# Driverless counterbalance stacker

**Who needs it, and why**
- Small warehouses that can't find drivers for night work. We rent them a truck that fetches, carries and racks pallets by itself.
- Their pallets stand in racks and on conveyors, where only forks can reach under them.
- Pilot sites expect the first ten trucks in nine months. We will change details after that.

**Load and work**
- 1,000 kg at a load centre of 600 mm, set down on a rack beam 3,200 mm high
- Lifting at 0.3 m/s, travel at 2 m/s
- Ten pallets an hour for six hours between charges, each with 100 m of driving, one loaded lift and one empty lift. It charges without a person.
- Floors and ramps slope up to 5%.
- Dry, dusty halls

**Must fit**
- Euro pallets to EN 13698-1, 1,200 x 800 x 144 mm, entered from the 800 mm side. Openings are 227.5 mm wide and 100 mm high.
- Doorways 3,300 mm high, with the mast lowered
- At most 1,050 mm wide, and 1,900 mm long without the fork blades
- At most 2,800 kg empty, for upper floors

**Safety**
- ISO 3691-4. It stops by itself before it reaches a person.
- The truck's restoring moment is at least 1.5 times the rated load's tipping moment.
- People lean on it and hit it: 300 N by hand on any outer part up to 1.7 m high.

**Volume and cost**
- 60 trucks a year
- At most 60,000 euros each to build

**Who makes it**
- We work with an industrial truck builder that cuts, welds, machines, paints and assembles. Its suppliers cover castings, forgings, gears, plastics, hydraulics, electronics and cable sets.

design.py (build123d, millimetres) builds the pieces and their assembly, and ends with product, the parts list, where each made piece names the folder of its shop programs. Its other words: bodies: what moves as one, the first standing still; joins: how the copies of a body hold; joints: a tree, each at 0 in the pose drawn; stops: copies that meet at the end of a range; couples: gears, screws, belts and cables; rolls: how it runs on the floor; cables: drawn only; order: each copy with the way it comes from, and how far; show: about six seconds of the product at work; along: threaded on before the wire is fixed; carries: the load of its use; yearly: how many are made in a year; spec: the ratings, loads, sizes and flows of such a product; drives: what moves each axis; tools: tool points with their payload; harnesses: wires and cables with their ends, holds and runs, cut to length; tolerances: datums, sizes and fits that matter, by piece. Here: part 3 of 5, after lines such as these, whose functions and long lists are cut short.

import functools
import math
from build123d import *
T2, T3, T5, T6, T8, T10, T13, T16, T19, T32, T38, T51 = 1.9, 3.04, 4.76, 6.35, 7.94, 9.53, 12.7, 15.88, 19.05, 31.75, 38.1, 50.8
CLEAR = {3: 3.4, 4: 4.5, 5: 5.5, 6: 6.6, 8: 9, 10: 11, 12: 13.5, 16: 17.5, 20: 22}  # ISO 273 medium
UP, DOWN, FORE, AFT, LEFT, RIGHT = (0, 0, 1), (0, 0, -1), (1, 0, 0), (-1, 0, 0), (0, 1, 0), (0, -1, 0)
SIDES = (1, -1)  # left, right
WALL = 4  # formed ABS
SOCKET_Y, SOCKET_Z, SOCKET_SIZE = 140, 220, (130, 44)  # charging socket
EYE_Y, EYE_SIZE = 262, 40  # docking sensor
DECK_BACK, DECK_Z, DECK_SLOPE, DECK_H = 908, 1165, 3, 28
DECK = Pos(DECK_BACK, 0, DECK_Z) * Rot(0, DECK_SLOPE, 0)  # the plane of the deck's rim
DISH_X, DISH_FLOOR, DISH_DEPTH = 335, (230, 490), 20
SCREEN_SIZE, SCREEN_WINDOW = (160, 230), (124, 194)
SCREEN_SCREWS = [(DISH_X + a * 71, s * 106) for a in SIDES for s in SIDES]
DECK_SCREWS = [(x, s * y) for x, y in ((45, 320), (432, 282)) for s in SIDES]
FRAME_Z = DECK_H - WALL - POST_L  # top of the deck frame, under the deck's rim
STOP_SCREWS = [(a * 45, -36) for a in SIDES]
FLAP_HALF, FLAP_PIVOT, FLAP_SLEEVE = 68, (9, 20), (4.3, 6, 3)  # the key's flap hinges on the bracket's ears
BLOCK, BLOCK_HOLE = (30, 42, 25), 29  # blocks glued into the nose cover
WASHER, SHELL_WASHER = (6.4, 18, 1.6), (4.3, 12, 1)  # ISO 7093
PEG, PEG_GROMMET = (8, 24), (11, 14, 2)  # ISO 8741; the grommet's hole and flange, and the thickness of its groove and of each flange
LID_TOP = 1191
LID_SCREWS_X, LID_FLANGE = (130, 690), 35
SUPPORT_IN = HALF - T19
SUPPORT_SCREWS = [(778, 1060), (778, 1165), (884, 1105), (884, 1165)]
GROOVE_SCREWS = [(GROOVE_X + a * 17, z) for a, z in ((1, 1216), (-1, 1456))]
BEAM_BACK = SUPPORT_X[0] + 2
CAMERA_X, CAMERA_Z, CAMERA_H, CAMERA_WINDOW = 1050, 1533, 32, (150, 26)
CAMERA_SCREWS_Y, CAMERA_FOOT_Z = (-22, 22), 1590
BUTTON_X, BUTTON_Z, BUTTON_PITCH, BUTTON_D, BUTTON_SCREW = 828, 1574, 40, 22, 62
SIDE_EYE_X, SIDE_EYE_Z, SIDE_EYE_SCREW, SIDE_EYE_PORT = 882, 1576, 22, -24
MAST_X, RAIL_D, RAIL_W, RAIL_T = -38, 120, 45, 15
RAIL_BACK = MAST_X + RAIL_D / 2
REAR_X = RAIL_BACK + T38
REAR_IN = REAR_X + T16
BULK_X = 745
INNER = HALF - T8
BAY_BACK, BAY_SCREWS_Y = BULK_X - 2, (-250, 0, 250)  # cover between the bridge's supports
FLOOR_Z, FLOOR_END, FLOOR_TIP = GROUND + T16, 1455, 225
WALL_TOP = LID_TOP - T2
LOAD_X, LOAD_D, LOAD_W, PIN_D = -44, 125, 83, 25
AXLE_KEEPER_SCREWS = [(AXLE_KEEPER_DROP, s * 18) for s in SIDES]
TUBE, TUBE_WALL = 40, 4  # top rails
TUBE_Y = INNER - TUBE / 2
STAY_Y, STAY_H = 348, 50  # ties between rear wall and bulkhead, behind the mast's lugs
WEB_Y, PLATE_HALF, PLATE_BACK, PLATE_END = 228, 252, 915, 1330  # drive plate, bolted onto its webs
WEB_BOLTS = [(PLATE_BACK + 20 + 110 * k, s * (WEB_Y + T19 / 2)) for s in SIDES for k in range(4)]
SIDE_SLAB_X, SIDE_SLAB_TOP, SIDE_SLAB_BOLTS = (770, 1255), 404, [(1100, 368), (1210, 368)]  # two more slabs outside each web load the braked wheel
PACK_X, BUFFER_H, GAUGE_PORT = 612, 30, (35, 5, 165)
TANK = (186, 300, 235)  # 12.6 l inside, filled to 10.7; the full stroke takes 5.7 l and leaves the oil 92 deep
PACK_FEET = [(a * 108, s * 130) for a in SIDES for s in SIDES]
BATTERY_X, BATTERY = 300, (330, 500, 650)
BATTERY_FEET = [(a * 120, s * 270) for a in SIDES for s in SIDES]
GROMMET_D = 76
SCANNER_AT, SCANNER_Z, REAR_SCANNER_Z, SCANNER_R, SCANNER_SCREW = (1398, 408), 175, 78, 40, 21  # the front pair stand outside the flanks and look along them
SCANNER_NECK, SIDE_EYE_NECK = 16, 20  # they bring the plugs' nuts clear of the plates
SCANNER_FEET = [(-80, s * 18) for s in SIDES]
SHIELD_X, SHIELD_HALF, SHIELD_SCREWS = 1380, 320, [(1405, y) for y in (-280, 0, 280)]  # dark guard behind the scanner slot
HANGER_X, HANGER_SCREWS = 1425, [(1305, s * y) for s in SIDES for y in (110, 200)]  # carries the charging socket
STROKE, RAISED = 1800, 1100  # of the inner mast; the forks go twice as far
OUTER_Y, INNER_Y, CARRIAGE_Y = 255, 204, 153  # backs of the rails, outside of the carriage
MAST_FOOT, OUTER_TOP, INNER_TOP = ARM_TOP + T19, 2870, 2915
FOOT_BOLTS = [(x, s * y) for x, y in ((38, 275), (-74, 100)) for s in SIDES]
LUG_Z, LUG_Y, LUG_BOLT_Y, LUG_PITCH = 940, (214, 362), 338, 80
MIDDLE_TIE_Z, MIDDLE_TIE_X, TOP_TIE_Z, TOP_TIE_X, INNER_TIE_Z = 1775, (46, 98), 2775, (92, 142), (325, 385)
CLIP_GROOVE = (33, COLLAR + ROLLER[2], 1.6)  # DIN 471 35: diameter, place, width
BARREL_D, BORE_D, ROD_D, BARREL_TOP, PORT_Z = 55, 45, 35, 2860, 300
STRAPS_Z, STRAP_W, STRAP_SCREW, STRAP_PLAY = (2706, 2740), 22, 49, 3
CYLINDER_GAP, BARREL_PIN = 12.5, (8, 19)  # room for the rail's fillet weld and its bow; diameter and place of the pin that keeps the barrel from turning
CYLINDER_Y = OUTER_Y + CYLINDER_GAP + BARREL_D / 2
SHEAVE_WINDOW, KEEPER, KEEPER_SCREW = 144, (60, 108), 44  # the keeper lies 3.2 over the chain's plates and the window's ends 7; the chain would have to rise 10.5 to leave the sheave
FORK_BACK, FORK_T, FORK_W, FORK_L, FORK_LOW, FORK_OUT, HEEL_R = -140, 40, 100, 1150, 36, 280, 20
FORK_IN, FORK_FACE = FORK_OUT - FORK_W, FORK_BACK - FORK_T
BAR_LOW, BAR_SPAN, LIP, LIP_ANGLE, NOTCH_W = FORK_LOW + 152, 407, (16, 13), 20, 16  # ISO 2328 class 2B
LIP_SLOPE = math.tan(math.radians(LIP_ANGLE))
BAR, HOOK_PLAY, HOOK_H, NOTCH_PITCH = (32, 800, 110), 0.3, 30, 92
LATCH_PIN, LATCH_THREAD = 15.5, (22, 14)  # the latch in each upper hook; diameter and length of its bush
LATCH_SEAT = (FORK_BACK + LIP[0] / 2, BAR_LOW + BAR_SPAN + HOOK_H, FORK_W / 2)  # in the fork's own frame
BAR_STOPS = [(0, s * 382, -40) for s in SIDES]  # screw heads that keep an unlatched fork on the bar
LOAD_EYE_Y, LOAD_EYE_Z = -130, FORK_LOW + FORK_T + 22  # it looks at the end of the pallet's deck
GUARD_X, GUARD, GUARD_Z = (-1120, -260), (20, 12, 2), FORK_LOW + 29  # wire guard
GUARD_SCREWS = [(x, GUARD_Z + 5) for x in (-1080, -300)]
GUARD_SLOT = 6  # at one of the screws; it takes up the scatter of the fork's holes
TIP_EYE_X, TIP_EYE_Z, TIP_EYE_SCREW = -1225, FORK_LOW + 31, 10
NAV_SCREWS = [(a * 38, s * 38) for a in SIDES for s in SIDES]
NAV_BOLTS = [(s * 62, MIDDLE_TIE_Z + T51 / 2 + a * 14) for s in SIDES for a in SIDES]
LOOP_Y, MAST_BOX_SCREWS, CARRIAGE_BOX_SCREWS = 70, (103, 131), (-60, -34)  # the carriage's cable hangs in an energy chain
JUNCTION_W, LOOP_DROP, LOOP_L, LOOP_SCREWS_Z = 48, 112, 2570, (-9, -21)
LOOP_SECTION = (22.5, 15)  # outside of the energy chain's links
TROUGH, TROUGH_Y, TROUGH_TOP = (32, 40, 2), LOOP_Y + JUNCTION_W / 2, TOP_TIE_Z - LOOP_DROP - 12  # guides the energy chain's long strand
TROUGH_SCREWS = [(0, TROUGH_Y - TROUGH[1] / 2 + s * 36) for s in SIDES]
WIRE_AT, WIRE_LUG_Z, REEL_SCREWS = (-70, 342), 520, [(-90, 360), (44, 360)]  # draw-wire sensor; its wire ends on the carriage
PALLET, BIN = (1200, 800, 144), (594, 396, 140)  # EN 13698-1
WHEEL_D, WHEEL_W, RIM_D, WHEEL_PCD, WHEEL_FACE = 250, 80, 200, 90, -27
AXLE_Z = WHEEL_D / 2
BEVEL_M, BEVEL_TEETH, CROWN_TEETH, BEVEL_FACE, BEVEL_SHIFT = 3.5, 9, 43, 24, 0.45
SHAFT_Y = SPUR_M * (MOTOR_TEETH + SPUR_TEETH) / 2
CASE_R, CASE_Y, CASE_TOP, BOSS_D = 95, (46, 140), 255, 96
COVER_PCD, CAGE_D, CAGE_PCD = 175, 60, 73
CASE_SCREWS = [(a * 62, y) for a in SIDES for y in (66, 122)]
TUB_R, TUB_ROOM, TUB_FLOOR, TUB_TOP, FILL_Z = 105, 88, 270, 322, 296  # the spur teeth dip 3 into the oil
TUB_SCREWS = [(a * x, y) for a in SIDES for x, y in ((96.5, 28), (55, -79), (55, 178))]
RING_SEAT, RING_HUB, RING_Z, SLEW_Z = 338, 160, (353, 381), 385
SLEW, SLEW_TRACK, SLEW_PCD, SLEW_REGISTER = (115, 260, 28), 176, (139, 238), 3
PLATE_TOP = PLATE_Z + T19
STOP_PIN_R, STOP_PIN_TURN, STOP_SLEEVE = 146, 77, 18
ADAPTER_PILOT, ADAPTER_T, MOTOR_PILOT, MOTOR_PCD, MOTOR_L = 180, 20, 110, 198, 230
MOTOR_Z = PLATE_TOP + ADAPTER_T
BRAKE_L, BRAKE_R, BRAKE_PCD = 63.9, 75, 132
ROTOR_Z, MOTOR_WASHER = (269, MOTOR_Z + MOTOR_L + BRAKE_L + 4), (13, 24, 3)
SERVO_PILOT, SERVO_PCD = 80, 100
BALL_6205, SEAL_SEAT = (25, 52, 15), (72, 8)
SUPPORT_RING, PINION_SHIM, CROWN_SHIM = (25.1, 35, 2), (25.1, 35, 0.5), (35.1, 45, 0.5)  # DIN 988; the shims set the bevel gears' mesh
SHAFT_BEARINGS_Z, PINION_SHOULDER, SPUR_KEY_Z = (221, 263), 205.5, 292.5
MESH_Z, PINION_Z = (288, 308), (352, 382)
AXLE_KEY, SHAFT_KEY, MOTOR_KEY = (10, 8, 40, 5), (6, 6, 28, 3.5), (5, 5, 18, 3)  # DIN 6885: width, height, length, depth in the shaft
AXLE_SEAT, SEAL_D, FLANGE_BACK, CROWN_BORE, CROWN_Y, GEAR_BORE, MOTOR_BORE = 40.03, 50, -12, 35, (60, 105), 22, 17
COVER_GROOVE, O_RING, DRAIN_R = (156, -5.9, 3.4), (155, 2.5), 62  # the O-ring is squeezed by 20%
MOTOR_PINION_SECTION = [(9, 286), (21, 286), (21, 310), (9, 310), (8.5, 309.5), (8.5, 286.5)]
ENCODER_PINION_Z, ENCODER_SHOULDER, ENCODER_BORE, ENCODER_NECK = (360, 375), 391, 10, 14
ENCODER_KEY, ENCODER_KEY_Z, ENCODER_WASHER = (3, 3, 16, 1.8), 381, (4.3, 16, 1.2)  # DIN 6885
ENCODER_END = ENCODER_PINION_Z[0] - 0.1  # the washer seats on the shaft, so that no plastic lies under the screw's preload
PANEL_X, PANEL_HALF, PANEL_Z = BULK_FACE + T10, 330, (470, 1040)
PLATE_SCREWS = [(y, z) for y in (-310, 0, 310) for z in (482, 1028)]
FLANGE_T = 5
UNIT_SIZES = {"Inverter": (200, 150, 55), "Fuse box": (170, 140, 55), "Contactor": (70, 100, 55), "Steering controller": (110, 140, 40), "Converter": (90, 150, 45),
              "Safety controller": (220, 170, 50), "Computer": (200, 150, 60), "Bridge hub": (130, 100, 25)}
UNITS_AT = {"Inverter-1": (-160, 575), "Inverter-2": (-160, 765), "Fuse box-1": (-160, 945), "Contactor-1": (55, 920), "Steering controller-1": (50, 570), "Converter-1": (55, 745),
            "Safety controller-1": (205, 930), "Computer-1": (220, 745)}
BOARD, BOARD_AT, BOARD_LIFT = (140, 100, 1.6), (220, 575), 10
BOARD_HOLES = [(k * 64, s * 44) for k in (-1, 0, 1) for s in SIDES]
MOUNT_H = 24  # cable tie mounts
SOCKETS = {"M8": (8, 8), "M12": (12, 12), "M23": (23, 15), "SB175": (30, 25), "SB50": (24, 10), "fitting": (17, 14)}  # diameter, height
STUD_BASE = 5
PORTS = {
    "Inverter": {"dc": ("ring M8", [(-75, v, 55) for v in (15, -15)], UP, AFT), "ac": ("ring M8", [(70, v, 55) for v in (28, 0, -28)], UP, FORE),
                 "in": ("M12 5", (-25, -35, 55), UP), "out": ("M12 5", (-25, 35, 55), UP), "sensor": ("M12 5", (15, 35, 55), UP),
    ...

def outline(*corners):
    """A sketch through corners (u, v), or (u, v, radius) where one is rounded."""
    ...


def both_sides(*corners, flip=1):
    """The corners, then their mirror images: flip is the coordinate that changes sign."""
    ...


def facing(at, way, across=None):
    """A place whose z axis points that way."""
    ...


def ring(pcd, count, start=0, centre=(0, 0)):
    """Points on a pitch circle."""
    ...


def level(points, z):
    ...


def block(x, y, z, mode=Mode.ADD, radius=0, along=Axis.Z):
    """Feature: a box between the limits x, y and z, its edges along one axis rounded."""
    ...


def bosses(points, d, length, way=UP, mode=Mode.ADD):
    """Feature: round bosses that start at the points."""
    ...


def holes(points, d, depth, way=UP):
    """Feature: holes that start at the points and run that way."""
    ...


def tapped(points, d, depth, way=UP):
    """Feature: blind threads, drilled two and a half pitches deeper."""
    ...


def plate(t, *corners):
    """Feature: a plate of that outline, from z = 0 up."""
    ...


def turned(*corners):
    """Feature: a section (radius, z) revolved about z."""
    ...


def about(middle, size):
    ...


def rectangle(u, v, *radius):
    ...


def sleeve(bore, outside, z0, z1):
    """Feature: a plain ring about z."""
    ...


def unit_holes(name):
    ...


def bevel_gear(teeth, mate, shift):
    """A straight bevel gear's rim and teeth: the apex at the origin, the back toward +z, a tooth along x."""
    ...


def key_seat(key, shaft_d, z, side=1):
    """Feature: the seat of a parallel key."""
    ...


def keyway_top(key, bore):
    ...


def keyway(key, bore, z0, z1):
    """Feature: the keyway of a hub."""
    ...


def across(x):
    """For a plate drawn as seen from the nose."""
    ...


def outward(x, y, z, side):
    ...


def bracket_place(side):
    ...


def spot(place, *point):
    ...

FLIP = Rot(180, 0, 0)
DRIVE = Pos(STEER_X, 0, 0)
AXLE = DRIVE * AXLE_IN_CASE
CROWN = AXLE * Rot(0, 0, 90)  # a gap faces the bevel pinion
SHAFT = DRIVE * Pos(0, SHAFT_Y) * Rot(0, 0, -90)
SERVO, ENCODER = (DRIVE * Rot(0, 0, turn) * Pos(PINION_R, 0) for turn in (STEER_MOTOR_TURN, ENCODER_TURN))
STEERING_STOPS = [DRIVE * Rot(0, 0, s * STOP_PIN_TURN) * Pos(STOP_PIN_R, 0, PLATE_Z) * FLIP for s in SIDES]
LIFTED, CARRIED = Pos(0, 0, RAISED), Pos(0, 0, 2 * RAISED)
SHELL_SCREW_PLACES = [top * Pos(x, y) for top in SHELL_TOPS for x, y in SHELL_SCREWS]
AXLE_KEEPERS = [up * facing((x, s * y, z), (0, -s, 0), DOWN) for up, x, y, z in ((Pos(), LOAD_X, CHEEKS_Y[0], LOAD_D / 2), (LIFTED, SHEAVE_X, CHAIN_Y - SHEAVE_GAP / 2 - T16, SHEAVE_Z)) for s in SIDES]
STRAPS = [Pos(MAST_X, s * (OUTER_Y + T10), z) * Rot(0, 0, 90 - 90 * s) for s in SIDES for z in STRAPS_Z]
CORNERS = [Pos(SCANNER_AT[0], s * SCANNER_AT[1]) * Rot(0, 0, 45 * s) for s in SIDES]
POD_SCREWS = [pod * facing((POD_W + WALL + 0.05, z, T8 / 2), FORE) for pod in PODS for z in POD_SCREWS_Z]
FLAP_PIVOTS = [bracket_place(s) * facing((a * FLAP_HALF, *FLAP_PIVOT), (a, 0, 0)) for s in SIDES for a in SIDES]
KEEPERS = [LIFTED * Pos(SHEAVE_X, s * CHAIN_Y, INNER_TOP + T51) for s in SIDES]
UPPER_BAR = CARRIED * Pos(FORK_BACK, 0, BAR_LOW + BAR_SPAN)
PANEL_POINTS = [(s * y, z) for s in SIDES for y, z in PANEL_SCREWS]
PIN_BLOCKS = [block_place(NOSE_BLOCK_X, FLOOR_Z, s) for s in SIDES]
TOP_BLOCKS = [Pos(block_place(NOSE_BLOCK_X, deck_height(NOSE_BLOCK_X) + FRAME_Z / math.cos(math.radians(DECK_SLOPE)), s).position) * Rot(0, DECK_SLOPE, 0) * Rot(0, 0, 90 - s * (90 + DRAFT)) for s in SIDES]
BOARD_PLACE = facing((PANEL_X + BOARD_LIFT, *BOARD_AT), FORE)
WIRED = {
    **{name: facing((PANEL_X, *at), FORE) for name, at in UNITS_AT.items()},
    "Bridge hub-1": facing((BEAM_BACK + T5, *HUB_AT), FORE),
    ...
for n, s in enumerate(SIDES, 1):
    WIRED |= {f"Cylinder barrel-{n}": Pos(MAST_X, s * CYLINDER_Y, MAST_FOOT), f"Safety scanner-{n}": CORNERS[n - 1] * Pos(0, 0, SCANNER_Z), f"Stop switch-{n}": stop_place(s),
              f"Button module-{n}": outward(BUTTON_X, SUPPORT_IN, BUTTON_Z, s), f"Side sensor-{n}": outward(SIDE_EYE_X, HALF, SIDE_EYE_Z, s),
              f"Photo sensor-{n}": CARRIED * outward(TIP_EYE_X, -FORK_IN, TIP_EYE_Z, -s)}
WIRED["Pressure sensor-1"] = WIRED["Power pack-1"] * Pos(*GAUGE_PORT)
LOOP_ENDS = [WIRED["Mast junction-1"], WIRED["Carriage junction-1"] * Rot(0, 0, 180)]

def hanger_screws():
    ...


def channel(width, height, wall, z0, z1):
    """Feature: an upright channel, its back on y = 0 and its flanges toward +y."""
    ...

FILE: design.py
def make_sensor_tab():
    with BuildPart() as tab:
        plate(T13, *rectangle(about(LOAD_EYE_Y, 24), (LOAD_EYE_Z - 24, BAR_LOW + 55), 4))
        tapped([(LOAD_EYE_Y, z, 0) for z in about(LOAD_EYE_Z, 2 * TIP_EYE_SCREW)], 3, 8)
    return tab.part


def fork_threads(z):
    """Either side takes guard and sensor, on the blade only."""
    return level(GUARD_SCREWS + [(x, TIP_EYE_Z) for x in about(TIP_EYE_X, 2 * TIP_EYE_SCREW)], z)


def make_fork():
    """Upset and bent from bar, with welded hooks. The upper hook carries the pull on its sloping flank, and holds the latch."""
    tip, top, upper, lower = FORK_FACE - FORK_L, FORK_LOW + FORK_T, BAR_LOW + BAR_SPAN, BAR_LOW - 2
    jaw, end, reach = FORK_BACK + LIP[0] + HOOK_PLAY, FORK_BACK + BAR[0], LIP[1] - 1
    with BuildPart() as fork:
        plate(FORK_W, (tip, top, 4), (tip, top - 12, 4), (tip + 450, FORK_LOW), (FORK_BACK, FORK_LOW, 45), (FORK_BACK, lower - 30, 5), (end, lower - 20, 5), (end, lower + LIP[1]),
              (jaw + LIP[1] * LIP_SLOPE, lower + LIP[1]), (jaw, lower, 2), (FORK_BACK, lower, 2), (FORK_BACK, upper), (jaw, upper), (jaw + reach * LIP_SLOPE, upper - reach),
              (end, upper - reach), (end, upper + HOOK_H, 8), (FORK_FACE, upper + HOOK_H, 15), (FORK_FACE, top, HEEL_R))
        holes([LATCH_SEAT], *LATCH_THREAD, RIGHT)
        holes([LATCH_SEAT], LATCH_PIN + 0.2, HOOK_H, RIGHT)
        for z, way in ((0, UP), (FORK_W, DOWN)):
            tapped(fork_threads(z), 3, 10, way)
    return fork.part


def guard_holes():
    """A slot and a round hole in the guard's back."""
    slot, hole = [(z - GUARD_Z, x - sum(GUARD_X) / 2) for x, z in GUARD_SCREWS]
    with BuildSketch(Plane.XZ) as openings:
        with Locations(slot):
            SlotOverall(GUARD_SLOT, CLEAR[3], rotation=90)
        with Locations(hole):
            Circle(CLEAR[3] / 2)
    return openings.sketch


def make_wire_guard():
    """Along z from its middle; its flanges stand on the fork."""
    with BuildPart() as guard:
        channel(*GUARD, *about(0, GUARD_X[1] - GUARD_X[0]))
        extrude(guard_holes(), GUARD[2], dir=LEFT, mode=Mode.SUBTRACT)
    return guard.part


# ---- Bought parts

def hexagon(across_flats, z0, z1, mode=Mode.ADD):
    """Feature: a hexagon about z."""
    extrude(Pos(0, 0, z0) * outline(*ring(across_flats / math.cos(math.pi / 6), 6)), z1 - z0, dir=UP, mode=mode)


@functools.cache
def make_screw(standard, d, length):
    with BuildPart() as screw:
        bosses([(0, 0, 0)], d, length, DOWN)
        if standard == "ISO4762":
            head, key = {3: (5.5, 2.5), 4: (7, 3), 5: (8.5, 4), 6: (10, 5), 8: (13, 6), 10: (16, 8), 12: (18, 10), 16: (24, 14)}[d]
            bosses([(0, 0, 0)], head, d)
            hexagon(key, 0.45 * d, d, Mode.SUBTRACT)
        else:
            head, key = {4: (7.6, 2.5), 5: (9.5, 3), 6: (10.5, 4), 8: (14, 5)}[d]
            turned((0, 0), (head / 2, 0), (head / 2, 0.1 * d), (0.3 * head, 0.55 * d, 0.1 * d), (0, 0.55 * d))
            hexagon(key, 0.15 * d, d, Mode.SUBTRACT)
    return screw.part


def make_key_screw():
    with BuildPart() as screw:
        turned((0, -12), (2, -12), (2, 0), (4, 0), (4, 3, 1.5), (0, 3))
        hexagon(3, 1, 3, Mode.SUBTRACT)
    return screw.part


def make_nut(d, across_flats, height):
    with BuildPart() as nut:
        hexagon(across_flats, 0, height)
        holes([(0, 0, 0)], d, height)
    return nut.part


def make_ring(bore, outside, width):
    with BuildPart() as part:
        sleeve(bore, outside, 0, width)
    return part.part


def make_rod(d, length):
    with BuildPart() as rod:
        bosses([(0, 0, 0)], d, length, DOWN)
    return rod.part


def make_dowel(d, length):
    with BuildPart() as dowel:
        bosses([(0, 0, 0)], d, length)
        chamfer(dowel.edges().filter_by(GeomType.CIRCLE), d / 10)
    return dowel.part


def make_panel_grommet():
    hole, flange, lip = PEG_GROMMET
    with BuildPart() as grommet:
        bosses([(0, 0, 0), (0, 0, -2 * lip)], flange, lip)
        fillet(grommet.edges(), 0.4 * lip)
        bosses([(0, 0, -lip)], hole, lip)
        holes([(0, 0, lip)], PEG[0], 3 * lip, DOWN)
        fillet(grommet.edges().filter_by(GeomType.CIRCLE).filter_by(lambda e: abs(e.radius - PEG[0] / 2) < 0.01), 0.2 * lip)
    return grommet.part


def make_standoff(d, across_flats, length, stud):
    with BuildPart() as post:
        hexagon(across_flats, 0, length)
        bosses([(0, 0, 0)], d, stud, DOWN)
        holes([(0, 0, length)], d, 2.5 * d, DOWN)
    return post.part


def make_oil_plug():
    with BuildPart() as plug:
        turned((0, -12), (6, -12), (6, 0), (8.5, 0), (8.5, 3), (0, 3))
        hexagon(6, -4, 3, Mode.SUBTRACT)
    return plug.part


def make_breather():
    with BuildPart() as breather:
        hexagon(17, 0, 6)
        bosses([(0, 0, 6)], 14, 2)
        bosses([(0, 0, 0)], 12, 10, DOWN)
        holes([(0, 0, -10)], 5, 15)
        holes([(-10, 0, 3)], 2, 20, FORE)
    return breather.part


def make_key(key):
    with BuildPart() as part:
        with BuildSketch():
            SlotOverall(key[2], key[0], rotation=90)
        extrude(amount=key[1])
    return part.part


def make_ball_ring(size, outer):
    """One ring of a ball bearing; the balls and the sunken seals are drawn on the outer ring."""
    bore, outside, width = size
    r, edge = bore / 2 + 0.16 * (outside - bore) + 0.05 * outer, (outside if outer else bore) / 2
    with BuildPart() as part:
        turned((edge, 0), (r, 0), (r, 0.3 * width), (r - 0.08 * width, width / 2), (r, 0.7 * width), (r, width), (edge, width))
        if outer:
            holes([(0, 0, 0), (0, 0, width - 0.5)], 2 * r + 0.6 * width, 0.5)
    return part.part


def make_taper_ring(size, outer):
    """One ring of a taper roller bearing, the outer ring's back on z = 0; the rollers are drawn as a cone on the inner ring."""
    bore, outside, width, cup = size
    track = lambda z: outside / 2 - 1.5 - (cup - z) * math.tan(math.radians(14))
    with BuildPart() as part:
        if outer:
            turned((track(0), 0), (outside / 2, 0), (outside / 2, cup), (track(cup), cup))
        else:
            turned((bore / 2, 0.5), (track(0.5) - 0.04, 0.5), (track(cup) - 0.04, cup), (bore / 2 + 5, cup + 1), (bore / 2 + 5, width), (bore / 2, width))
    return part.part


def make_slewing_ring(outer):
    bore, outside, width = SLEW
    r, edge = SLEW_TRACK / 2 + 0.06 * outer, (outside - 0.14 if outer else bore) / 2  # centring diameter e7
    with BuildPart() as part:
        turned((edge, 0), (r, 0), (r, 6), (r + 8, width / 2), (r, width - 6), (r, width), (edge, width))
        holes(level(ring(SLEW_PCD[1], 6) if outer else ring(SLEW_PCD[0], 8, 22.5), 0), 10 if outer else 8, width)
    return part.part


def make_circlip():
    with BuildPart() as clip:
        sleeve(CLIP_GROOVE[0], 41, 0, 1.5)
        block((0, 25), (-1.5, 1.5), (0, 1.5), Mode.SUBTRACT)
    return clip.part


def make_shaft_seal():
    with BuildPart() as seal:
        turned((25, 3), (27, 0), (36, 0), (36, 8), (34, 8), (34, 2), (28.5, 2), (27.5, 6.5), (25, 6.5))
    return seal.part


def make_o_ring():
    with BuildPart() as part:
        Torus(sum(O_RING) / 2 + 0.1, O_RING[1] / 2)  # stretched on its groove
    return part.part


def make_bevel_pinion():
    with BuildPart() as shaft:
        with Locations((0, 0, AXLE_Z)):
            add(bevel_gear(BEVEL_TEETH, CROWN_TEETH, BEVEL_SHIFT))
        turned((0, 202.5), (16, 202.5), (16, PINION_SHOULDER), (12.505, PINION_SHOULDER), (12.505, 277.5), (10.99, 277.5), (10.99, 307), (10, 307), (10, 320), (0, 320))
        key_seat(SHAFT_KEY, GEAR_BORE, SPUR_KEY_Z)
    return shaft.part


def make_crown_wheel():
    with BuildPart() as wheel:
        with Locations(Pos(0, 0, SHAFT_Y) * FLIP):
            add(bevel_gear(CROWN_TEETH, BEVEL_TEETH, -BEVEL_SHIFT))
        turned((0, CROWN_Y[0] + CROWN_SHIM[2]), (25, CROWN_Y[0] + CROWN_SHIM[2]), (25, 65), (70, 67), (72, 76), (29, 76), (29, CROWN_Y[1]), (0, CROWN_Y[1]))
        holes([(0, 0, CROWN_Y[0])], CROWN_BORE, CROWN_Y[1] - CROWN_Y[0])
        block(about(0, 2 * keyway_top(AXLE_KEY, CROWN_BORE)), about(0, AXLE_KEY[0]), CROWN_Y, Mode.SUBTRACT)  # two keyways
    return wheel.part


def make_wheel_centre():
    half, r = WHEEL_W / 2, RIM_D / 2
    with BuildPart() as centre:
        turned((25, -half), (r, -half), (r, half), (r - 10, half), (r - 12, WHEEL_FACE, 8), (25, WHEEL_FACE))
        holes(level(ring(WHEEL_PCD, 5), -half), CLEAR[12], 20)
    return centre.part


def make_drive_tyre():
    half = WHEEL_W / 2
    with BuildPart() as tyre:
        turned((RIM_D / 2, -half), (WHEEL_D / 2, 2 - half, 5), (WHEEL_D / 2, half - 2, 5), (RIM_D / 2, half))
    return tyre.part


def make_load_wheel():
    half, seat = LOAD_W / 2, BALL_6205[1] / 2 - 0.01
    with BuildPart() as wheel:
        turned(*both_sides((23, half - BALL_6205[2]), (seat, half - BALL_6205[2]), (seat, half), (LOAD_D / 2, half, 4)))
    return wheel.part


def sockets(name):
    """Feature: a unit's sockets and terminal studs."""
    for plug, at, way, *_ in PORTS[name].values():
        if plug.startswith("ring"):
            bosses(at, 18, STUD_BASE, way)
            bosses(at, 7.8, STUD_BASE + 12, way)
        else:
            bosses([at], *SOCKETS[plug.split()[0]], way)


@functools.cache
def make_unit(name, ribs=0, screw=5):
    """A boxed unit on its mounting flange."""
    u, v, h = UNIT_SIZES[name]
    with BuildPart() as unit:
        block(about(0, u), about(0, v - 30), (0, h), radius=6)
        chamfer(unit.edges().group_by(Axis.Z)[-1], 2)
        for k in range(ribs):
            for s in SIDES:
                block(about((k - (ribs - 1) / 2) * 12, 6), about(s * (v / 2 - 15), 16), (FLANGE_T, h), Mode.SUBTRACT)
        block(about(0, u), about(0, v), (0, FLANGE_T), radius=4)
        holes(level(unit_holes(name), 0), CLEAR[screw], FLANGE_T)
        sockets(name)
    return unit.part


def make_traction_motor():
    """Its neck carries the drive-end bearing and the shaft seal down to the pinion; the gear case's seal swivels on its nose."""
    nose, neck = TUB_TOP - MOTOR_Z, RING_SEAT + 3 - MOTOR_Z
    with BuildPart() as motor:
        turned((15.05, nose), (SEAL_D / 2 - 1.5, nose), (SEAL_D / 2, nose + 4), (SEAL_D / 2, neck), (40, neck), (40, -5), (MOTOR_PILOT / 2 - 0.02, -5), (MOTOR_PILOT / 2 - 0.02, 0),
               (109, 0), (109, 12), (88, 12), (88, 40), (82, 40), (82, 195), (88, 195), (88, MOTOR_L, 5), (15.05, MOTOR_L),
               (15.05, 205), (50.4, 205), (50.4, 30), (15.05, 30))
        with Locations((0, 0, 117.5)):
            with PolarLocations(84, 24, 7.5):
                Box(7, 5, 155)
        block((-22, 22), (-108, -80), (76, 168), radius=5, along=Axis.Y)
        holes(level(ring(MOTOR_PCD, 4, 45), 0), CLEAR[8], 12)
        holes(level(ring(BRAKE_PCD, 3), MOTOR_L), 6, 20, DOWN)
        sockets("Traction motor")
    return motor.part


def make_traction_rotor():
    top, shoulder, (low, high) = MOTOR_Z + MOTOR_L, MOTOR_PINION_SECTION[2][1], ROTOR_Z
    with BuildPart() as rotor:
        turned((0, low), (6, low), (6, 287), (8.49, 287), (8.49, shoulder), (15, shoulder), (15, MOTOR_Z + 30.1), (50, MOTOR_Z + 30.1), (50, top - 25.1), (15, top - 25.1), (15, top), (10, top), (10, high), (0, high))
        key_seat(MOTOR_KEY, MOTOR_BORE, sum(MESH_Z) / 2)
        key_seat(SHAFT_KEY, 20, top + 20)
        holes([(0, 0, high)], 6, 12, DOWN)
    return rotor.part


def make_brake():
    r = BRAKE_R
    with BuildPart() as brake:
        sleeve(2 * r + 4, 2 * r + 14, 28, 48)  # hand release: yoke, pivots, lever and knob
        block((-2 * r, -12), about(0, 3 * r), (0, BRAKE_L), Mode.SUBTRACT)
        for s in SIDES:
            bosses([(0, s * (r - 2), 38)], 12, 12, (0, s, 0))
        bosses([(r + 8, 0, 28)], 10, 150)
        bosses([(r + 8, 0, 170)], 20, 30)
        turned((17.5, 0), (r, 0), (r, 9), (r - 3, 9), (r - 3, 18), (r, 18), (r, BRAKE_L, 1.5), (17.5, BRAKE_L), (17.5, 18.1), (59, 18.1), (59, 8.9), (17.5, 8.9))
        holes(level(ring(BRAKE_PCD, 3), 0), 6.4, BRAKE_L)
        holes([(0, s * 36, BRAKE_L) for s in SIDES], 4, 10, DOWN)
        sockets("Brake")
    return brake.part


def make_brake_disc():
    with BuildPart() as disc:
        turned((10.01, 9), (58, 9), (58, 18), (17, 18), (17, 31), (10.01, 31))
        keyway(SHAFT_KEY, 20, 0, BRAKE_L)
    return disc.part


def make_speed_encoder():
    with BuildPart() as encoder:
        turned((11, 0), (42, 0), (42, 4), (29, 4), (29, 34, 3), (0, 34), (0, 13), (11, 13))
        holes([(0, s * 36, 0) for s in SIDES], CLEAR[4], 4)
        sockets("Speed encoder")
    return encoder.part


def make_encoder_magnet():
    with BuildPart() as magnet:
        hexagon(14, 0, 8)
        bosses([(0, 0, 0)], 6, 10, DOWN)
    return magnet.part


def servo_flange(shaft_d, *body):
    """Feature: a round case on the flange that the drive plate takes, with the room of its shaft and bearing."""
    r = shaft_d / 2 + 0.05
    turned((r, -6), (SERVO_PILOT / 2 - 0.02, -6), (SERVO_PILOT / 2 - 0.02, 0), (58, 0), (58, 10), *body, (0, 25.1), (r + 6, 25.1), (r + 6, 9.9), (r, 9.9))
    holes(level(ring(SERVO_PCD, 4, 45), 0), CLEAR[8], 10)


def make_steering_motor():
    with BuildPart() as motor:
        servo_flange(28, (40, 10), (40, 105), (36, 105), (36, 112), (40, 112), (40, 215), (34, 215), (34, 240, 4), (0, 240))
        sockets("Steering motor")
    return motor.part


def make_steering_shaft():
    with BuildPart() as shaft:
        turned((0, PINION_Z[0] + 0.5), (10.99, PINION_Z[0] + 0.5), (10.99, PINION_Z[1]), (14, PINION_Z[1]), (14, PLATE_TOP + 10), (20, PLATE_TOP + 10), (20, PLATE_TOP + 25), (0, PLATE_TOP + 25))
        key_seat(SHAFT_KEY, GEAR_BORE, sum(PINION_Z) / 2)
        holes([(0, 0, PINION_Z[0])], 8, 20)
    return shaft.part


def make_steering_encoder():
    with BuildPart() as encoder:
        servo_flange(ENCODER_NECK, (29, 10), (29, 55, 3), (0, 55))
        sockets("Steering encoder")
    return encoder.part

def make_encoder_shaft():
    seat, neck = ENCODER_BORE / 2, ENCODER_NECK / 2
    with BuildPart() as shaft:
        turned((0, ENCODER_END), (seat, ENCODER_END), (seat, ENCODER_SHOULDER), (neck, ENCODER_SHOULDER), (neck, PLATE_TOP + 10), (neck + 6, PLATE_TOP + 10), (neck + 6, PLATE_TOP + 25), (0, PLATE_TOP + 25))
        key_seat(ENCODER_KEY, ENCODER_BORE, ENCODER_KEY_Z)
        holes([(0, 0, ENCODER_END)], 4, 11)
    return shaft.part


def make_cylinder_barrel():
    top = BARREL_TOP - MAST_FOOT
    with BuildPart() as barrel:
        turned((0, -15), (10, -15), (10, 0), (BARREL_D / 2, 0), (BARREL_D / 2, top - 3), (BARREL_D / 2 - 3, top), (ROD_D / 2 + 0.05, top), (ROD_D / 2 + 0.05, top - 60), (BORE_D / 2, top - 60), (BORE_D / 2, 30), (0, 30))
        bosses([(-BARREL_PIN[1], 0, 0)], BARREL_PIN[0], 10, DOWN)
        block((BARREL_D / 2 - 3, BARREL_D / 2 + 10), (-6, 6), about(STRAPS_Z[0] - STRAP_W / 2 - 6.5 - MAST_FOOT, 12))  # lug under the strap
        sockets("Cylinder barrel")
        holes([(0, 0, PORT_Z - MAST_FOOT)], 7, 45, FORE)
    return barrel.part


def make_cylinder_rod():
    piston = BARREL_TOP - 60 - STROKE - INNER_TOP
    with BuildPart() as rod:
        turned((6, 0), (ROD_D / 2, 0), (ROD_D / 2, piston), (BORE_D / 2 - 0.05, piston), (BORE_D / 2 - 0.05, piston - 40), (0, piston - 40), (0, -25), (6, -25))
    return rod.part


def make_chain_anchor():
    with BuildPart() as anchor:
        bosses([(0, 0, 25)], 16, 100, DOWN)
        block((-10, 10), (-13, 13), (25, 65), radius=5, along=Axis.Y)
        for s in SIDES:
            block((-10, 10), about(s * 5.5, 5), (42, 65), Mode.SUBTRACT)
        bosses([(0, -15, 55)], 6, 30, LEFT)
    return anchor.part


def make_fork_latch():
    """A spring in the bush holds the pin down in its notch, and the knob lifts it; drawn latched and as one piece."""
    (d, length), r, tip = LATCH_THREAD, LATCH_PIN / 2, 1 - HOOK_H - LIP[1]
    with BuildPart() as latch:
        turned((0, tip), (r - 1.5, tip), (r, tip + 1.5), (r, -length), (d / 2, -length), (d / 2, 24), (4, 24), (4, 28), (15, 30), (15, 40, 4), (0, 40))
        hexagon(27, 0, 10)
    return latch.part


def make_wire_eye():
    with BuildPart() as eye:
        turned((0, 10), (3, 10), (3, 0), (7, 0), (7, -6), (3, -18), (0, -18))
    return eye.part


def make_height_sensor():
    (x0, y), (x1, _) = REEL_SCREWS
    with BuildPart() as sensor:
        block((x0 - 9, x1 + 9), about(y, 50), (0, 4))
        block((x0 + 8, x1 - 8), about(y, 50), (0, 140), radius=6, along=Axis.Y)
        bosses([((x0 + x1) / 2, y, 70)], 58, 38, LEFT)
        bosses([(*WIRE_AT, 130)], 13, 70)
        holes(level(REEL_SCREWS, 0), CLEAR[6], 4)
        sockets("Height sensor")
    return sensor.part


def make_battery():
    x, y, z = BATTERY
    with BuildPart() as battery:
        block(about(0, x), about(0, y), (0, z), radius=8)
        block(about(0, x + 6), about(0, y + 6), (z - 30, z), radius=10)
        block(about(0, x - 40), about(0, y + 70), (0, 6))
        for s in SIDES:  # handles, over the centre of mass
            block((-55, 55), about(s * 235, 12), (z, z + 45), radius=3)
            block((-43, 43), about(s * 235, 12), (z, z + 33), Mode.SUBTRACT)
        holes(level(BATTERY_FEET, 0), CLEAR[10], 6)
        sockets("Battery")
    return battery.part


def make_power_pack():
    with BuildPart() as pack:
        block((-122, 122), (-150, 150), (0, 6), radius=10)
        block((-65, 65), (-70, 30), (0, 165))  # pump and valve block
        bosses([(0, -70, 102)], 160, 250, RIGHT)  # motor
        block((-45, 45), (-295, -245), (160, 205), radius=5)
        block(about(0, TANK[0]), (30, 30 + TANK[1]), (6, 6 + TANK[2]), radius=10, along=Axis.Y)
        bosses([(40, 215, 6 + TANK[2])], 44, 25)  # filler
        bosses([(0, 30 + TANK[1], 6 + 0.85 * TANK[2])], 24, 6, LEFT)  # sight glass
        bosses([(-40, y, 165) for y in (5, -45)], 36, 50)  # valve coils
        for y in (5, -45):  # elbows
            block((-125, -65), about(y, 22), about(100, 22), radius=6, along=Axis.X)
        holes([GAUGE_PORT], 12, 14, DOWN)
        holes(level(PACK_FEET, 0), CLEAR[8], 6)
        sockets("Power pack")
    return pack.part


def make_pressure_sensor():
    with BuildPart() as sensor:
        hexagon(22, 0, 10)
        turned((0, -12), (6, -12), (6, 0), (10, 0), (10, 45, 2), (0, 45))
        sockets("Pressure sensor")
    return sensor.part


def make_buffer():
    with BuildPart() as buffer:
        turned((0, -9), (4, -9), (4, 0), (20, 0), (20, BUFFER_H), (4, BUFFER_H), (4, BUFFER_H - 12), (0, BUFFER_H - 12))
    return buffer.part


def make_grommet(t):
    r = GROMMET_D / 2
    with BuildPart() as grommet:
        turned((r - 5, -2, 1.5), (r + 1.5, -2), (r + 1.5, 0), (r, 0), (r, t), (r + 1.5, t), (r + 1.5, t + 2), (r - 5, t + 2, 1.5))
    return grommet.part


def make_tie_mount():
    with BuildPart() as mount:
        block((-12, 12), (-12, 12), (0, 3))
        block((-7, 7), (-5, 5), (0, MOUNT_H))
        block((-4, 4), (-5, 5), (MOUNT_H - 6, MOUNT_H - 2.5), Mode.SUBTRACT)
    return mount.part


def make_safety_scanner():
    with BuildPart() as scanner:
        extrude(Pos(0, 0, -40) * outline(*both_sides((-SCANNER_R, SCANNER_R, 4), (SCANNER_R, SCANNER_R, 34))), 60, dir=UP)
        bosses([(-SCANNER_R, 0, 0)], 18, SCANNER_NECK, AFT)
        holes([(-SCANNER_R, s * SCANNER_SCREW, 0) for s in SIDES], 5, 12, FORE)
        sockets("Safety scanner")
    return scanner.part


def make_scanner_hood():
    with BuildPart() as hood:
        turned((0, -40), (SCANNER_R - 3, -40), (SCANNER_R - 10, -82, 4), (0, -82))
    return hood.part


def make_navigation_scanner():
    with BuildPart() as scanner:
        block((-53, 53), (-53, 53), (0, 50), radius=12)
        holes(level(NAV_SCREWS, 0), 5, 10)
        sockets("Navigation scanner")
    return scanner.part


def make_navigation_head():
    with BuildPart() as head:
        turned((0, 50), (38, 50), (38, 120, 6), (0, 120))
    return head.part


def make_stop_switch():
    with BuildPart() as switch:
        turned((0, -47), (10, -47), (10, -16), (11, -16), (11, 0), (14.75, 0), (14.75, 11), (9, 11), (9, 20), (20, 20), (20, 39, 4), (0, 39))
        sockets("Stop switch")
    return switch.part


def make_button_module():
    with BuildPart() as module:
        block((-14, 14), about(0, 110), (-24, 0), radius=3)
        block((-9, 9), about(0, 2 * BUTTON_SCREW + 12), (-4, 0))
        bosses([(0, k * BUTTON_PITCH, 0) for k in (-1, 0, 1)], BUTTON_D, T19 + 2)
        holes([(0, s * BUTTON_SCREW, -4) for s in SIDES], CLEAR[4], 4)
        sockets("Button module")
    return module.part


def make_side_sensor():
    with BuildPart() as sensor:
        block((-14, 42), (-30, 30), (0, 32), radius=6)
        block((SIDE_EYE_PORT - 14, 0), (-15, 15), (0, 6), radius=6)
        bosses([(18, 0, 32)], 34, 8)
        bosses([(SIDE_EYE_PORT, 0, 0)], 15, SIDE_EYE_NECK, DOWN)
        holes([(0, s * SIDE_EYE_SCREW, 0) for s in SIDES], CLEAR[4], 32)
        sockets("Side sensor")
    return sensor.part


def make_camera():
    half = CAMERA_H / 2
    with BuildPart() as camera:
        extrude(Plane.XZ * outline((0, -half), (52, -half), (63, half), (0, half)), 80, both=True)
        holes([(22, y, half) for y in CAMERA_SCREWS_Y], 5, 10, DOWN)
        sockets("Camera")
    return camera.part


def make_touch_screen():
    with BuildPart() as screen:
        block(about(0, SCREEN_SIZE[0]), about(0, SCREEN_SIZE[1]), (0, 12), radius=10)
        block(about(0, SCREEN_WINDOW[0]), about(0, SCREEN_WINDOW[1]), (11, 12), Mode.SUBTRACT)
        block(about(0, SCREEN_WINDOW[0] - 4), about(0, SCREEN_WINDOW[1] - 4), (-36, 0), radius=8)
        block((-70, -30), (40, 80), (-36, -6), Mode.SUBTRACT)
        holes([(x - DISH_X, y, 0) for x, y in SCREEN_SCREWS], 4, 9)
        sockets("Touch screen")
    return screen.part


def make_charging_socket():
    with BuildPart() as socket:
        with BuildSketch():
            SlotOverall(SOCKET_SIZE[0] - 2, SOCKET_SIZE[1] - 2)
        extrude(amount=70)
        holes([(u, 0, 70) for u in (-34, 0, 34)], 22, 14, DOWN)
        holes([(s * 40, 0, 0) for s in SIDES], 5, 12)
        sockets("Charging socket")
    return socket.part


def make_docking_sensor():
    with BuildPart() as sensor:
        block(about(0, EYE_SIZE - 2), about(0, EYE_SIZE - 2), (0, 58), radius=7)
        holes([(0, 0, 58)], 22, 1.5, DOWN)
        holes([(s * 10, 0, 0) for s in SIDES], 5, 12)
        sockets("Docking sensor")
    return sensor.part


def loop_screws(side):
    return [(0, -side * JUNCTION_W / 2, z) for z in LOOP_SCREWS_Z]


def make_junction(name, x, sides, screws):
    with BuildPart() as box:
        block(x, about(0, JUNCTION_W), (-30, 0), radius=3)
        holes([(u, 0, -30) for u in screws], CLEAR[4], 30)
        for side in sides:
            holes(loop_screws(side), 4, 10, (0, side, 0))
        sockets(name)
    return box.part


def make_chain_end():
    face, width = -JUNCTION_W / 2, about(0, LOOP_SECTION[0])
    with BuildPart() as end:
        block(width, (face - 4, face), (-LOOP_DROP - 8, -3))
        block(width, (face, -3.1), about(-LOOP_DROP, 16))
        block(width, (-10, -7), about(-LOOP_DROP, 6), Mode.SUBTRACT)
        holes(loop_screws(1), CLEAR[4], 4, RIGHT)
    return end.part


def make_photo_sensor():
    with BuildPart() as sensor:
        block((-18, 18), (-6, 6), (0, 14))
        holes([(s * TIP_EYE_SCREW, 0, 0) for s in SIDES], CLEAR[3], 14)
        sockets("Photo sensor")
    return sensor.part


def make_pallet():
    length, width, height = PALLET
    rows, columns = [(-350, 100), (0, 145), (350, 100)], [k * (length - 145) / 2 for k in (-1, 0, 1)]
    with BuildPart() as pallet:
        for y, w in rows:
            block(about(0, length), about(y, w), (0, 22))
            for x in columns:
                block(about(x, 145), about(y, w), (22, 100))
        for x in columns:
            block(about(x, 145), about(0, width), (100, 122))
        for y, w in ((-327.5, 145), (-164, 100), (0, 145), (164, 100), (327.5, 145)):
            block(about(0, length), about(y, w), (122, height))
    return pallet.part


def make_bin():
    length, width, height = BIN
    with BuildPart() as tote:
        block(about(0, length - 20), about(0, width - 20), (0, height))
        for z in (12, 70, height - 6):
            block(about(0, length), about(0, width), (z, z + 6), radius=10)
        with Locations((0, 0, height / 2 + 6)):
            with GridLocations(135, 1, 5, 1):
                Box(5, width, height - 12)
            with GridLocations(1, 170, 1, 3):
                Box(length, 5, height - 12)
        block(about(0, length - 26), about(0, width - 26), (4, height), Mode.SUBTRACT)
    return tote.part


# ---- Screws: standard, thread, length and the places of the heads, set by set. Metal threads get thread locker, except where the screw bears on plastic.

def heads(place, points, z, turn=Pos()):
    return [place * Pos(x, y, z) * turn for x, y in points]


CAP, BUTTON = "ISO4762", "ISO7380"
SCREWS = {
    "load axles": (CAP, 8, 16, [q for p in AXLE_KEEPERS[:2] for q in heads(p, AXLE_KEEPER_SCREWS, T5)]),
    "sheave pins": (CAP, 8, 16, [q for p in AXLE_KEEPERS[2:] for q in heads(p, AXLE_KEEPER_SCREWS, T5)]),
    "encoder pinion": (CAP, 4, 10, heads(ENCODER, [(0, 0)], ENCODER_END - ENCODER_WASHER[2], FLIP)),
    "upper case": (CAP, 10, 35, heads(DRIVE, CASE_SCREWS, TUB_FLOOR)),
    "cage": (CAP, 6, 20, heads(SHAFT, ring(CAGE_PCD, 4, 45), TUB_FLOOR + 8)),
    "case cover": (CAP, 6, 20, heads(AXLE, ring(COVER_PCD, 6), CASE_Y[1] + 8)),
    "case lid": (CAP, 8, 80, heads(DRIVE, TUB_SCREWS, CASE_TOP, FLIP)),
    "ring gear": (CAP, 8, 80, heads(DRIVE, ring(SLEW_PCD[0], 8, 22.5), TUB_TOP, FLIP)),
    "steering dog": (CAP, 10, 20, heads(DRIVE, [(-STOP_PIN_R, 0)], RING_Z[1])),
    "steering stops": (CAP, 10, 35, [p * Pos(0, 0, STOP_SLEEVE) for p in STEERING_STOPS]),
    "crown wheel": (CAP, 12, 25, heads(AXLE, [(0, 0)], CROWN_Y[1] + T6)),
    "wheel": (CAP, 12, 25, heads(CROWN, ring(WHEEL_PCD, 5), -WHEEL_W / 2, FLIP)),
    "slewing ring": (CAP, 10, 50, heads(DRIVE, ring(SLEW_PCD[1], 6), MOTOR_Z)),
    "motor": (CAP, 8, 25, heads(DRIVE, ring(MOTOR_PCD, 4, 45), MOTOR_Z + 12)),
    "brake": (CAP, 6, 80, heads(WIRED["Brake-1"], ring(BRAKE_PCD, 3), BRAKE_L)),
    "speed encoder": (CAP, 4, 10, heads(WIRED["Speed encoder-1"], [(0, s * 36) for s in SIDES], 4)),
    "steering motor": (CAP, 8, 25, heads(SERVO, ring(SERVO_PCD, 4, 45), PLATE_TOP + 10)),
    "steering encoder": (CAP, 8, 25, heads(ENCODER, ring(SERVO_PCD, 4, 45), PLATE_TOP + 10)),
    "steering pinion": (BUTTON, 8, 16, heads(SERVO, [(0, 0)], PINION_Z[0] - 2.5, FLIP)),
    "drive plate": (CAP, 10, 40, heads(Pos(), WEB_BOLTS, PLATE_TOP)),
    "side weights": (CAP, 12, 120, [outward(x, WEB_Y + T19 + 2 * T51, z, s) for s in SIDES for x, z in SIDE_SLAB_BOLTS]),
    "mast foot": (CAP, 16, 35, heads(Pos(), FOOT_BOLTS, MAST_FOOT)),
    "mast lugs": (CAP, 16, 55, heads(across(RAIL_BACK), [(s * LUG_BOLT_Y, z) for s in SIDES for z in about(LUG_Z, LUG_PITCH)], 0, FLIP)),
    "straps": (BUTTON, 6, 20, [p * facing((a * STRAP_SCREW, T3, 0), LEFT) for p in STRAPS for a in SIDES]),
    "rods": (CAP, 12, 70, heads(LIFTED, [(MAST_X, s * CYLINDER_Y) for s in SIDES], INNER_TOP + T51)),
    "fork stops": (CAP, 12, 25, [UPPER_BAR * facing(p, AFT) for p in BAR_STOPS]),
    "keepers": (CAP, 6, 16, [q for p in KEEPERS for q in heads(p, [(0, s * KEEPER_SCREW) for s in SIDES], T6)]),
    "trough foot": (CAP, 6, 16, heads(Pos(), TROUGH_SCREWS, MAST_FOOT + T5)),
    "trough strap": (CAP, 4, 12, [outward(0, TROUGH_Y + T3, TOP_TIE_Z + z, 1) for z in LOOP_SCREWS_Z]),
    "guards": (CAP, 3, 20, [CARRIED * outward(x, GUARD[1] - FORK_IN, z, -s) for s in SIDES for x, z in GUARD_SCREWS]),
    "photo sensors": (CAP, 3, 20, [p for n in (1, 2, 3) for p in heads(WIRED[f"Photo sensor-{n}"], [(s * TIP_EYE_SCREW, 0) for s in SIDES], 14)]),
    "carriage junction": (CAP, 4, 40, heads(WIRED["Carriage junction-1"], [(x, 0) for x in CARRIAGE_BOX_SCREWS], -30, FLIP)),
    "mast junction": (CAP, 4, 40, heads(WIRED["Mast junction-1"], [(x, 0) for x in MAST_BOX_SCREWS], -30, FLIP)),
    "chain ends": (CAP, 4, 12, [end * facing(p, RIGHT) * Pos(0, 0, 4) for end in LOOP_ENDS for p in loop_screws(1)]),
    "navigation bracket": (CAP, 8, 16, heads(across(MIDDLE_TIE_X[1]), NAV_BOLTS, T5)),
    "navigation scanner": (CAP, 5, 12, heads(WIRED["Navigation scanner-1"], NAV_SCREWS, -T5, FLIP)),
    "height sensor": (CAP, 6, 12, heads(Pos(), REEL_SCREWS, MAST_FOOT + 4)),
    "rear scanner": (CAP, 5, 25, heads(across(REAR_IN), [(s * SCANNER_SCREW, REAR_SCANNER_Z) for s in SIDES], 0)),
    "scanners": (CAP, 5, 12, [p * facing((-SCANNER_R - T5, s * SCANNER_SCREW, SCANNER_Z), AFT) for p in CORNERS for s in SIDES]),
    "scanner brackets": (CAP, 6, 16, [q for p in CORNERS for q in heads(p, SCANNER_FEET, FLOOR_Z + T5)]),
    "hanger": (CAP, 6, 16, heads(Pos(), HANGER_SCREWS, PLATE_TOP + T6)),
    "nose sockets": (CAP, 5, 16, [facing(p, AFT) for p in hanger_screws()]),
    "battery": (CAP, 10, 20, heads(WIRED["Battery-1"], BATTERY_FEET, 6)),
    "power pack": (BUTTON, 8, 16, heads(WIRED["Power pack-1"], PACK_FEET, 6)),
    "electrics plate": (CAP, 8, 20, heads(across(PANEL_X), PLATE_SCREWS, 0)),
    "units": (CAP, 5, 12, [p for name in UNITS_AT for p in heads(WIRED[name], unit_holes(name[:-2]), FLANGE_T)]),
    "board": (CAP, 3, 6, heads(BOARD_PLACE, BOARD_HOLES, BOARD[2])),
    "supports": (CAP, 8, 20, [outward(x, T10 - SUPPORT_IN, z, -s) for s in SIDES for x, z in SUPPORT_SCREWS]),
    "groove covers": (BUTTON, 4, 8, [outward(x, T2 - SUPPORT_IN, z, -s) for s in SIDES for x, z in GROOVE_SCREWS]),
    "button modules": (CAP, 4, 10, [p for n in (1, 2) for p in heads(WIRED[f"Button module-{n}"], [(0, s * BUTTON_SCREW) for s in SIDES], -4, FLIP)]),
    "side sensors": (CAP, 4, 40, [p for n in (1, 2) for p in heads(WIRED[f"Side sensor-{n}"], [(0, s * SIDE_EYE_SCREW) for s in SIDES], 32)]),
    "hub": (CAP, 4, 10, heads(WIRED["Bridge hub-1"], unit_holes("Bridge hub"), FLANGE_T)),
    "camera bracket": (CAP, 4, 10, heads(across(BEAM_BACK + T5), [(y, CAMERA_FOOT_Z) for y in CAMERA_SCREWS_Y], T5)),
    "camera": (CAP, 5, 12, heads(WIRED["Camera-1"], [(22, y) for y in CAMERA_SCREWS_Y], CAMERA_H / 2 + T5)),
    "shells": (BUTTON, 4, 10, [p * Pos(0, 0, SHELL_WASHER[2]) for p in SHELL_SCREW_PLACES]),
    "panels": (BUTTON, 6, 10, heads(across(REAR_X), PANEL_POINTS, -T2, FLIP)),
    "lid": (BUTTON, 4, 8, heads(Pos(), [(x, s * TUBE_Y) for x in LID_SCREWS_X for s in SIDES], LID_TOP)),
    "bay cover": (BUTTON, 5, 10, heads(Pos(), [(BULK_X + T13 / 2, y) for y in BAY_SCREWS_Y], LID_TOP)),
    "skirt": (BUTTON, 4, 12, [p * Pos(0, 0, SHELL_WASHER[2]) for p in POD_SCREWS]),
    "nose pegs": (BUTTON, 6, 25, [p * Pos(0, -BLOCK_HOLE, -T16) * FLIP for p in PIN_BLOCKS]),  # the nose cover drops onto their ends
    "nose": (CAP, 6, 35, [p * Pos(0, -BLOCK_HOLE, BLOCK[2] + WASHER[2]) for p in TOP_BLOCKS]),
    "gear guard": (CAP, 6, 12, heads(Pos(), SHIELD_SCREWS, FLOOR_Z + T2)),
    "stop brackets": (BUTTON, 6, 10, [p for s in SIDES for p in heads(bracket_place(s), STOP_SCREWS, T3)]),
    "stop flaps": (BUTTON, 4, 8, [p * Pos(0, 0, FLAP_SLEEVE[2]) for p in FLAP_PIVOTS]),
    "screen": (CAP, 4, 10, heads(DECK, SCREEN_SCREWS, DECK_H - DISH_DEPTH - WALL, FLIP)),
    "deck": (BUTTON, 6, 12, heads(DECK, DECK_SCREWS, DECK_H + WASHER[2])),
}


def screw_name(standard, d, length):
    return {CAP: "Cap", BUTTON: "Button"}[standard] + f" screw M{d}x{length}"


def screws(*size):
    return [place * make_screw(*size) for *kind, places in SCREWS.values() if tuple(kind) == size for place in places]


def screw_copies(*sets):
    names, counts = {}, {}
    for key, (*size, places) in SCREWS.items():
        name = screw_name(*size)
        names[key] = [f"{name}-{counts.get(name, 0) + k + 1}" for k in range(len(places))]
        counts[name] = counts.get(name, 0) + len(places)
    return [copy for key in sets for copy in names[key]]


def direction(place, way=UP):
    return [round(v, 5) for v in (place * Pos(*way)).position - place.position]


# ---- Wiring

def ties(name, host, normal, along, d, *feet):
    """Tie mounts in a row on one face, for a bundle of that diameter."""
    return {f"{name} {n}": (facing(foot, normal, along), host, d) for n, foot in enumerate(feet, 1)}


def under_deck(x, y):
    return spot(DECK, x, y, FRAME_Z - T6)


DECK_DOWN, DECK_FORE = direction(DECK, DOWN), direction(DECK, FORE)
TIES = {
    **ties("minus", "Electrics plate-1", FORE, RIGHT, 12, (PANEL_X, 20, 1000)),
    **ties("traction", "Electrics plate-1", FORE, DOWN, 16, (PANEL_X, -315, 770)),
    **ties("lowering", "Electrics plate-1", FORE, UP, 5, (PANEL_X, 315, 640)),
    **ties("charge plate", "Drive plate-1", UP, AFT, 11, *[(x, 205, PLATE_TOP) for x in (1260, 1150, 1040)]),
    **ties("charge wall", "Side plate-1", RIGHT, UP, 11, *[(830, INNER, z) for z in (620, 780, 940)]),
    **ties("left slab", "Side weight-1", UP, AFT, 10, (1150, WEB_Y + T19 + T51 / 2, SIDE_SLAB_TOP)),
    **ties("left wall", "Side plate-1", RIGHT, UP, 10, *[(980, INNER, z) for z in (500, 630, 760)]),
    **ties("right slab", "Side weight-3", UP, AFT, 6, (1150, -WEB_Y - T19 - T51 / 2, SIDE_SLAB_TOP)),
    **ties("right wall", "Side plate-2", LEFT, UP, 6, *[(970, -INNER, z) for z in (500, 640, 780, 920)]),
    **ties("cross", "Deck frame-1", DECK_DOWN, LEFT, 10, *[under_deck(45, y) for y in (-160, -65, 30)]),
    **ties("left stop", "Deck frame-1", DECK_DOWN, DECK_FORE, 5, under_deck(55, 185)),
    **ties("light", "Deck frame-1", direction(DECK), DECK_FORE, 5, spot(DECK, 440, 0, FRAME_Z)),
    **ties("rear wall", "Side plate-1", RIGHT, UP, 12, (900, INNER, 880)),
    **ties("rail", "Top rail-1", DOWN, AFT, 16, *[(x, TUBE_Y, WALL_TOP - TUBE) for x in (650, 510, 370, 230)]),
    **ties("scanner", "Rear wall-1", FORE, DOWN, 6, *[(REAR_IN, 0, z) for z in (900, 730, 560, 390, 220)]),
    **ties("left stay", "Side stay-1", RIGHT, AFT, 14, *[(x, STAY_Y, LUG_Z - 10) for x in (385, 260)]),
    **ties("right stay", "Side stay-2", LEFT, AFT, 14, *[(x, -STAY_Y, LUG_Z - 10) for x in (385, 260)]),
    **ties("left hose", "Rear wall-1", FORE, DOWN, 14, *[(REAR_IN, 262, z) for z in (720, 560)]),
    **ties("right hose", "Rear wall-1", FORE, DOWN, 14, *[(REAR_IN, -262, z) for z in (720, 560)]),
    **ties("down", "Rear wall-1", FORE, DOWN, 6, *[(REAR_IN, 310, z) for z in (840, 660)]),
    **ties("mast", "Outer rail-1", LEFT, UP, 10, *[(8, OUTER_Y, z) for z in range(1200, 2700, 180)]),
    **ties("beam", "Bridge beam-1", FORE, RIGHT, 10, (BEAM_BACK + T5, 240, 1510), (BEAM_BACK + T5, 70, 1510)),
    **ties("keys", "Bridge beam-1", FORE, RIGHT, 5, (BEAM_BACK + T5, 90, 1555)),
    **ties("power", "Bridge beam-1", FORE, RIGHT, 5, (BEAM_BACK + T5, -270, 1510)),
    **ties("eye", "Bridge beam-1", FORE, RIGHT, 5, (BEAM_BACK + T5, 90, 1630)),
    **ties("left fork", "Fork-1", RIGHT, DOWN, 5, *[(FORK_BACK - FORK_T / 2, FORK_IN, 2 * RAISED + z) for z in (330, 150)]),
    **ties("right fork", "Fork-2", LEFT, DOWN, 5, *[(FORK_BACK - FORK_T / 2, -FORK_IN, 2 * RAISED + z) for z in (330, 150)]),
    **ties("load eye", "Lower fork bar-1", AFT, DOWN, 5, (FORK_BACK, LOAD_EYE_Y + 20, 2 * RAISED + 275)),
}
BREAKOUTS = {"poles": ((800, 110, 1110), FORE), "battery fork": ((390, 190, 860), UP), "panel fork": ((930, 60, 900), DOWN), "drive fork": ((1010, 170, 900), (0, -0.8, -0.6)), "motor fork": ((1000, 60, 860), RIGHT),
             "rear fork": ((830, 325, 1110), AFT), "valve fork": ((560, 90, 1150), RIGHT), "bridge fork": ((885, 300, 1080), (0, 0.8, 0.6)),
             "phases up": ((860, -28, 870), UP), "phases down": ((620, -150, 1040), (0, -0.8, -0.6))}

# Cable kinds: diameter, then net, pin, pin, colour and amps of each core; M12 and M8 pins to IEC 61076-2
SENSOR = ("4x0.25 cable", 4.8, [("+24V", 1, 1, "brown", 0.3), ("OUT2", 2, 2, "white", 0.02), ("0V", 3, 3, "blue", 0.3), ("OUT1", 4, 4, "black", 0.02)])
PULSES = ("4x0.25 screened cable", 5.3, [("+V", 1, 1, "brown", 0.1), ("B", 2, 2, "white", 0.02), ("0V", 3, 3, "blue", 0.1), ("A", 4, 4, "black", 0.02)])
TORQUE_OFF = ("4x0.25 screened cable", 5.3, [("STO1+", 1, 1, "brown", 0.1), ("STO2+", 2, 2, "white", 0.1), ("STO1-", 3, 3, "blue", 0.1), ("STO2-", 4, 4, "black", 0.1)])
PRESSURE = ("4x0.25 screened cable", 5.3, [("+24V", 1, 1, "brown", 0.05), ("P2", 2, 2, "white", 0.02), ("0V", 3, 3, "blue", 0.05), ("P1", 4, 4, "black", 0.02)])
CONTACTS = ("4x0.25 cable", 4.8, [("TEST1", 1, 1, "brown", 0.02), ("STOP1", 2, 2, "white", 0.02), ("TEST2", 3, 3, "blue", 0.02), ("STOP2", 4, 4, "black", 0.02)])
COIL = ("2x0.5 cable", 5, [("COIL+", 1, 1, "brown", 1.7), ("COIL-", 3, 3, "blue", 1.7)])
KEYS = ("4x0.25 cable", 4.8, [("COMMON", 1, 1, "brown", 0.02), ("KEY1", 2, 2, "white", 0.02), ("KEY2", 3, 3, "blue", 0.02), ("KEY3", 4, 4, "black", 0.02)])
WATCHED_COIL = ("4x0.25 cable", 4.8, [("COIL+", 1, 1, "brown", 0.25), ("MIRROR1", 2, 2, "white", 0.02), ("COIL-", 3, 3, "blue", 0.25), ("MIRROR2", 4, 4, "black", 0.02)])
CAN = ("4x0.25 screened twisted cable", 5.3, [("V+", 2, 2, "red", 0.4), ("GND", 3, 3, "black", 0.4), ("CANH", 4, 4, "white", 0.05), ("CANL", 5, 5, "blue", 0.05)])
DATA = ("8x0.14 screened twisted-pair robot cable", 5.6, [(net, pin, pin, colour, 0.5 if pin < 3 else 0.02) for pin, (net, colour) in enumerate(
    zip(("0V", "+24V", "TX+", "TX-", "RX+", "RX-", "OUT1", "OUT2"), ("white", "brown", "green", "yellow", "grey", "pink", "blue", "red")), 1)])
TRUNK = ("8x0.25 robot cable", 6, [(net, *rest) for net, (_, *rest) in zip(("0V", "+24V", "LEFT1", "LEFT2", "RIGHT1", "RIGHT2", "LOAD1", "LOAD2"), DATA[2])])
SERVO_CABLE = ("8x0.5 screened servo cable", 9, [*[(net, pin, pin, colour + " 1.5 mm2", 10) for net, pin, colour in zip("UVW", (1, 2, 3), ("brown", "black", "grey"))],
                                                 *[(net, pin, pin, colour, 0.05) for net, pin, colour in zip(("+5V", "0V", "H1", "H2", "H3"), range(4, 9), ("red", "blue", "white", "green", "yellow"))]])
FEED_48 = ("2x2.5 cable", 8.3, [("+48V", 1, 1, "brown", 11), ("B-", 3, 3, "blue", 11)])
SAFETY_AMPS, COMPUTER_AMPS, AUX_AMPS = 7.8, 4.2, 1.5  # each unit's own draw, and all that its ports give out at once
FEED_24 = ("4x1.5 cable", 8.2, [(*core, (SAFETY_AMPS + COMPUTER_AMPS + AUX_AMPS) / 2) for core in (("+24V", 1, 1, "brown"), ("+24V", 4, 2, "black"), ("GND", 3, 3, "blue"), ("GND", 2, 4, "white"))])
SAFETY_FEED = ("2x2.5 cable", 8.3, [("+24V_SAFE", 1, 1, "brown", SAFETY_AMPS), ("GND", 2, 3, "blue", SAFETY_AMPS)])
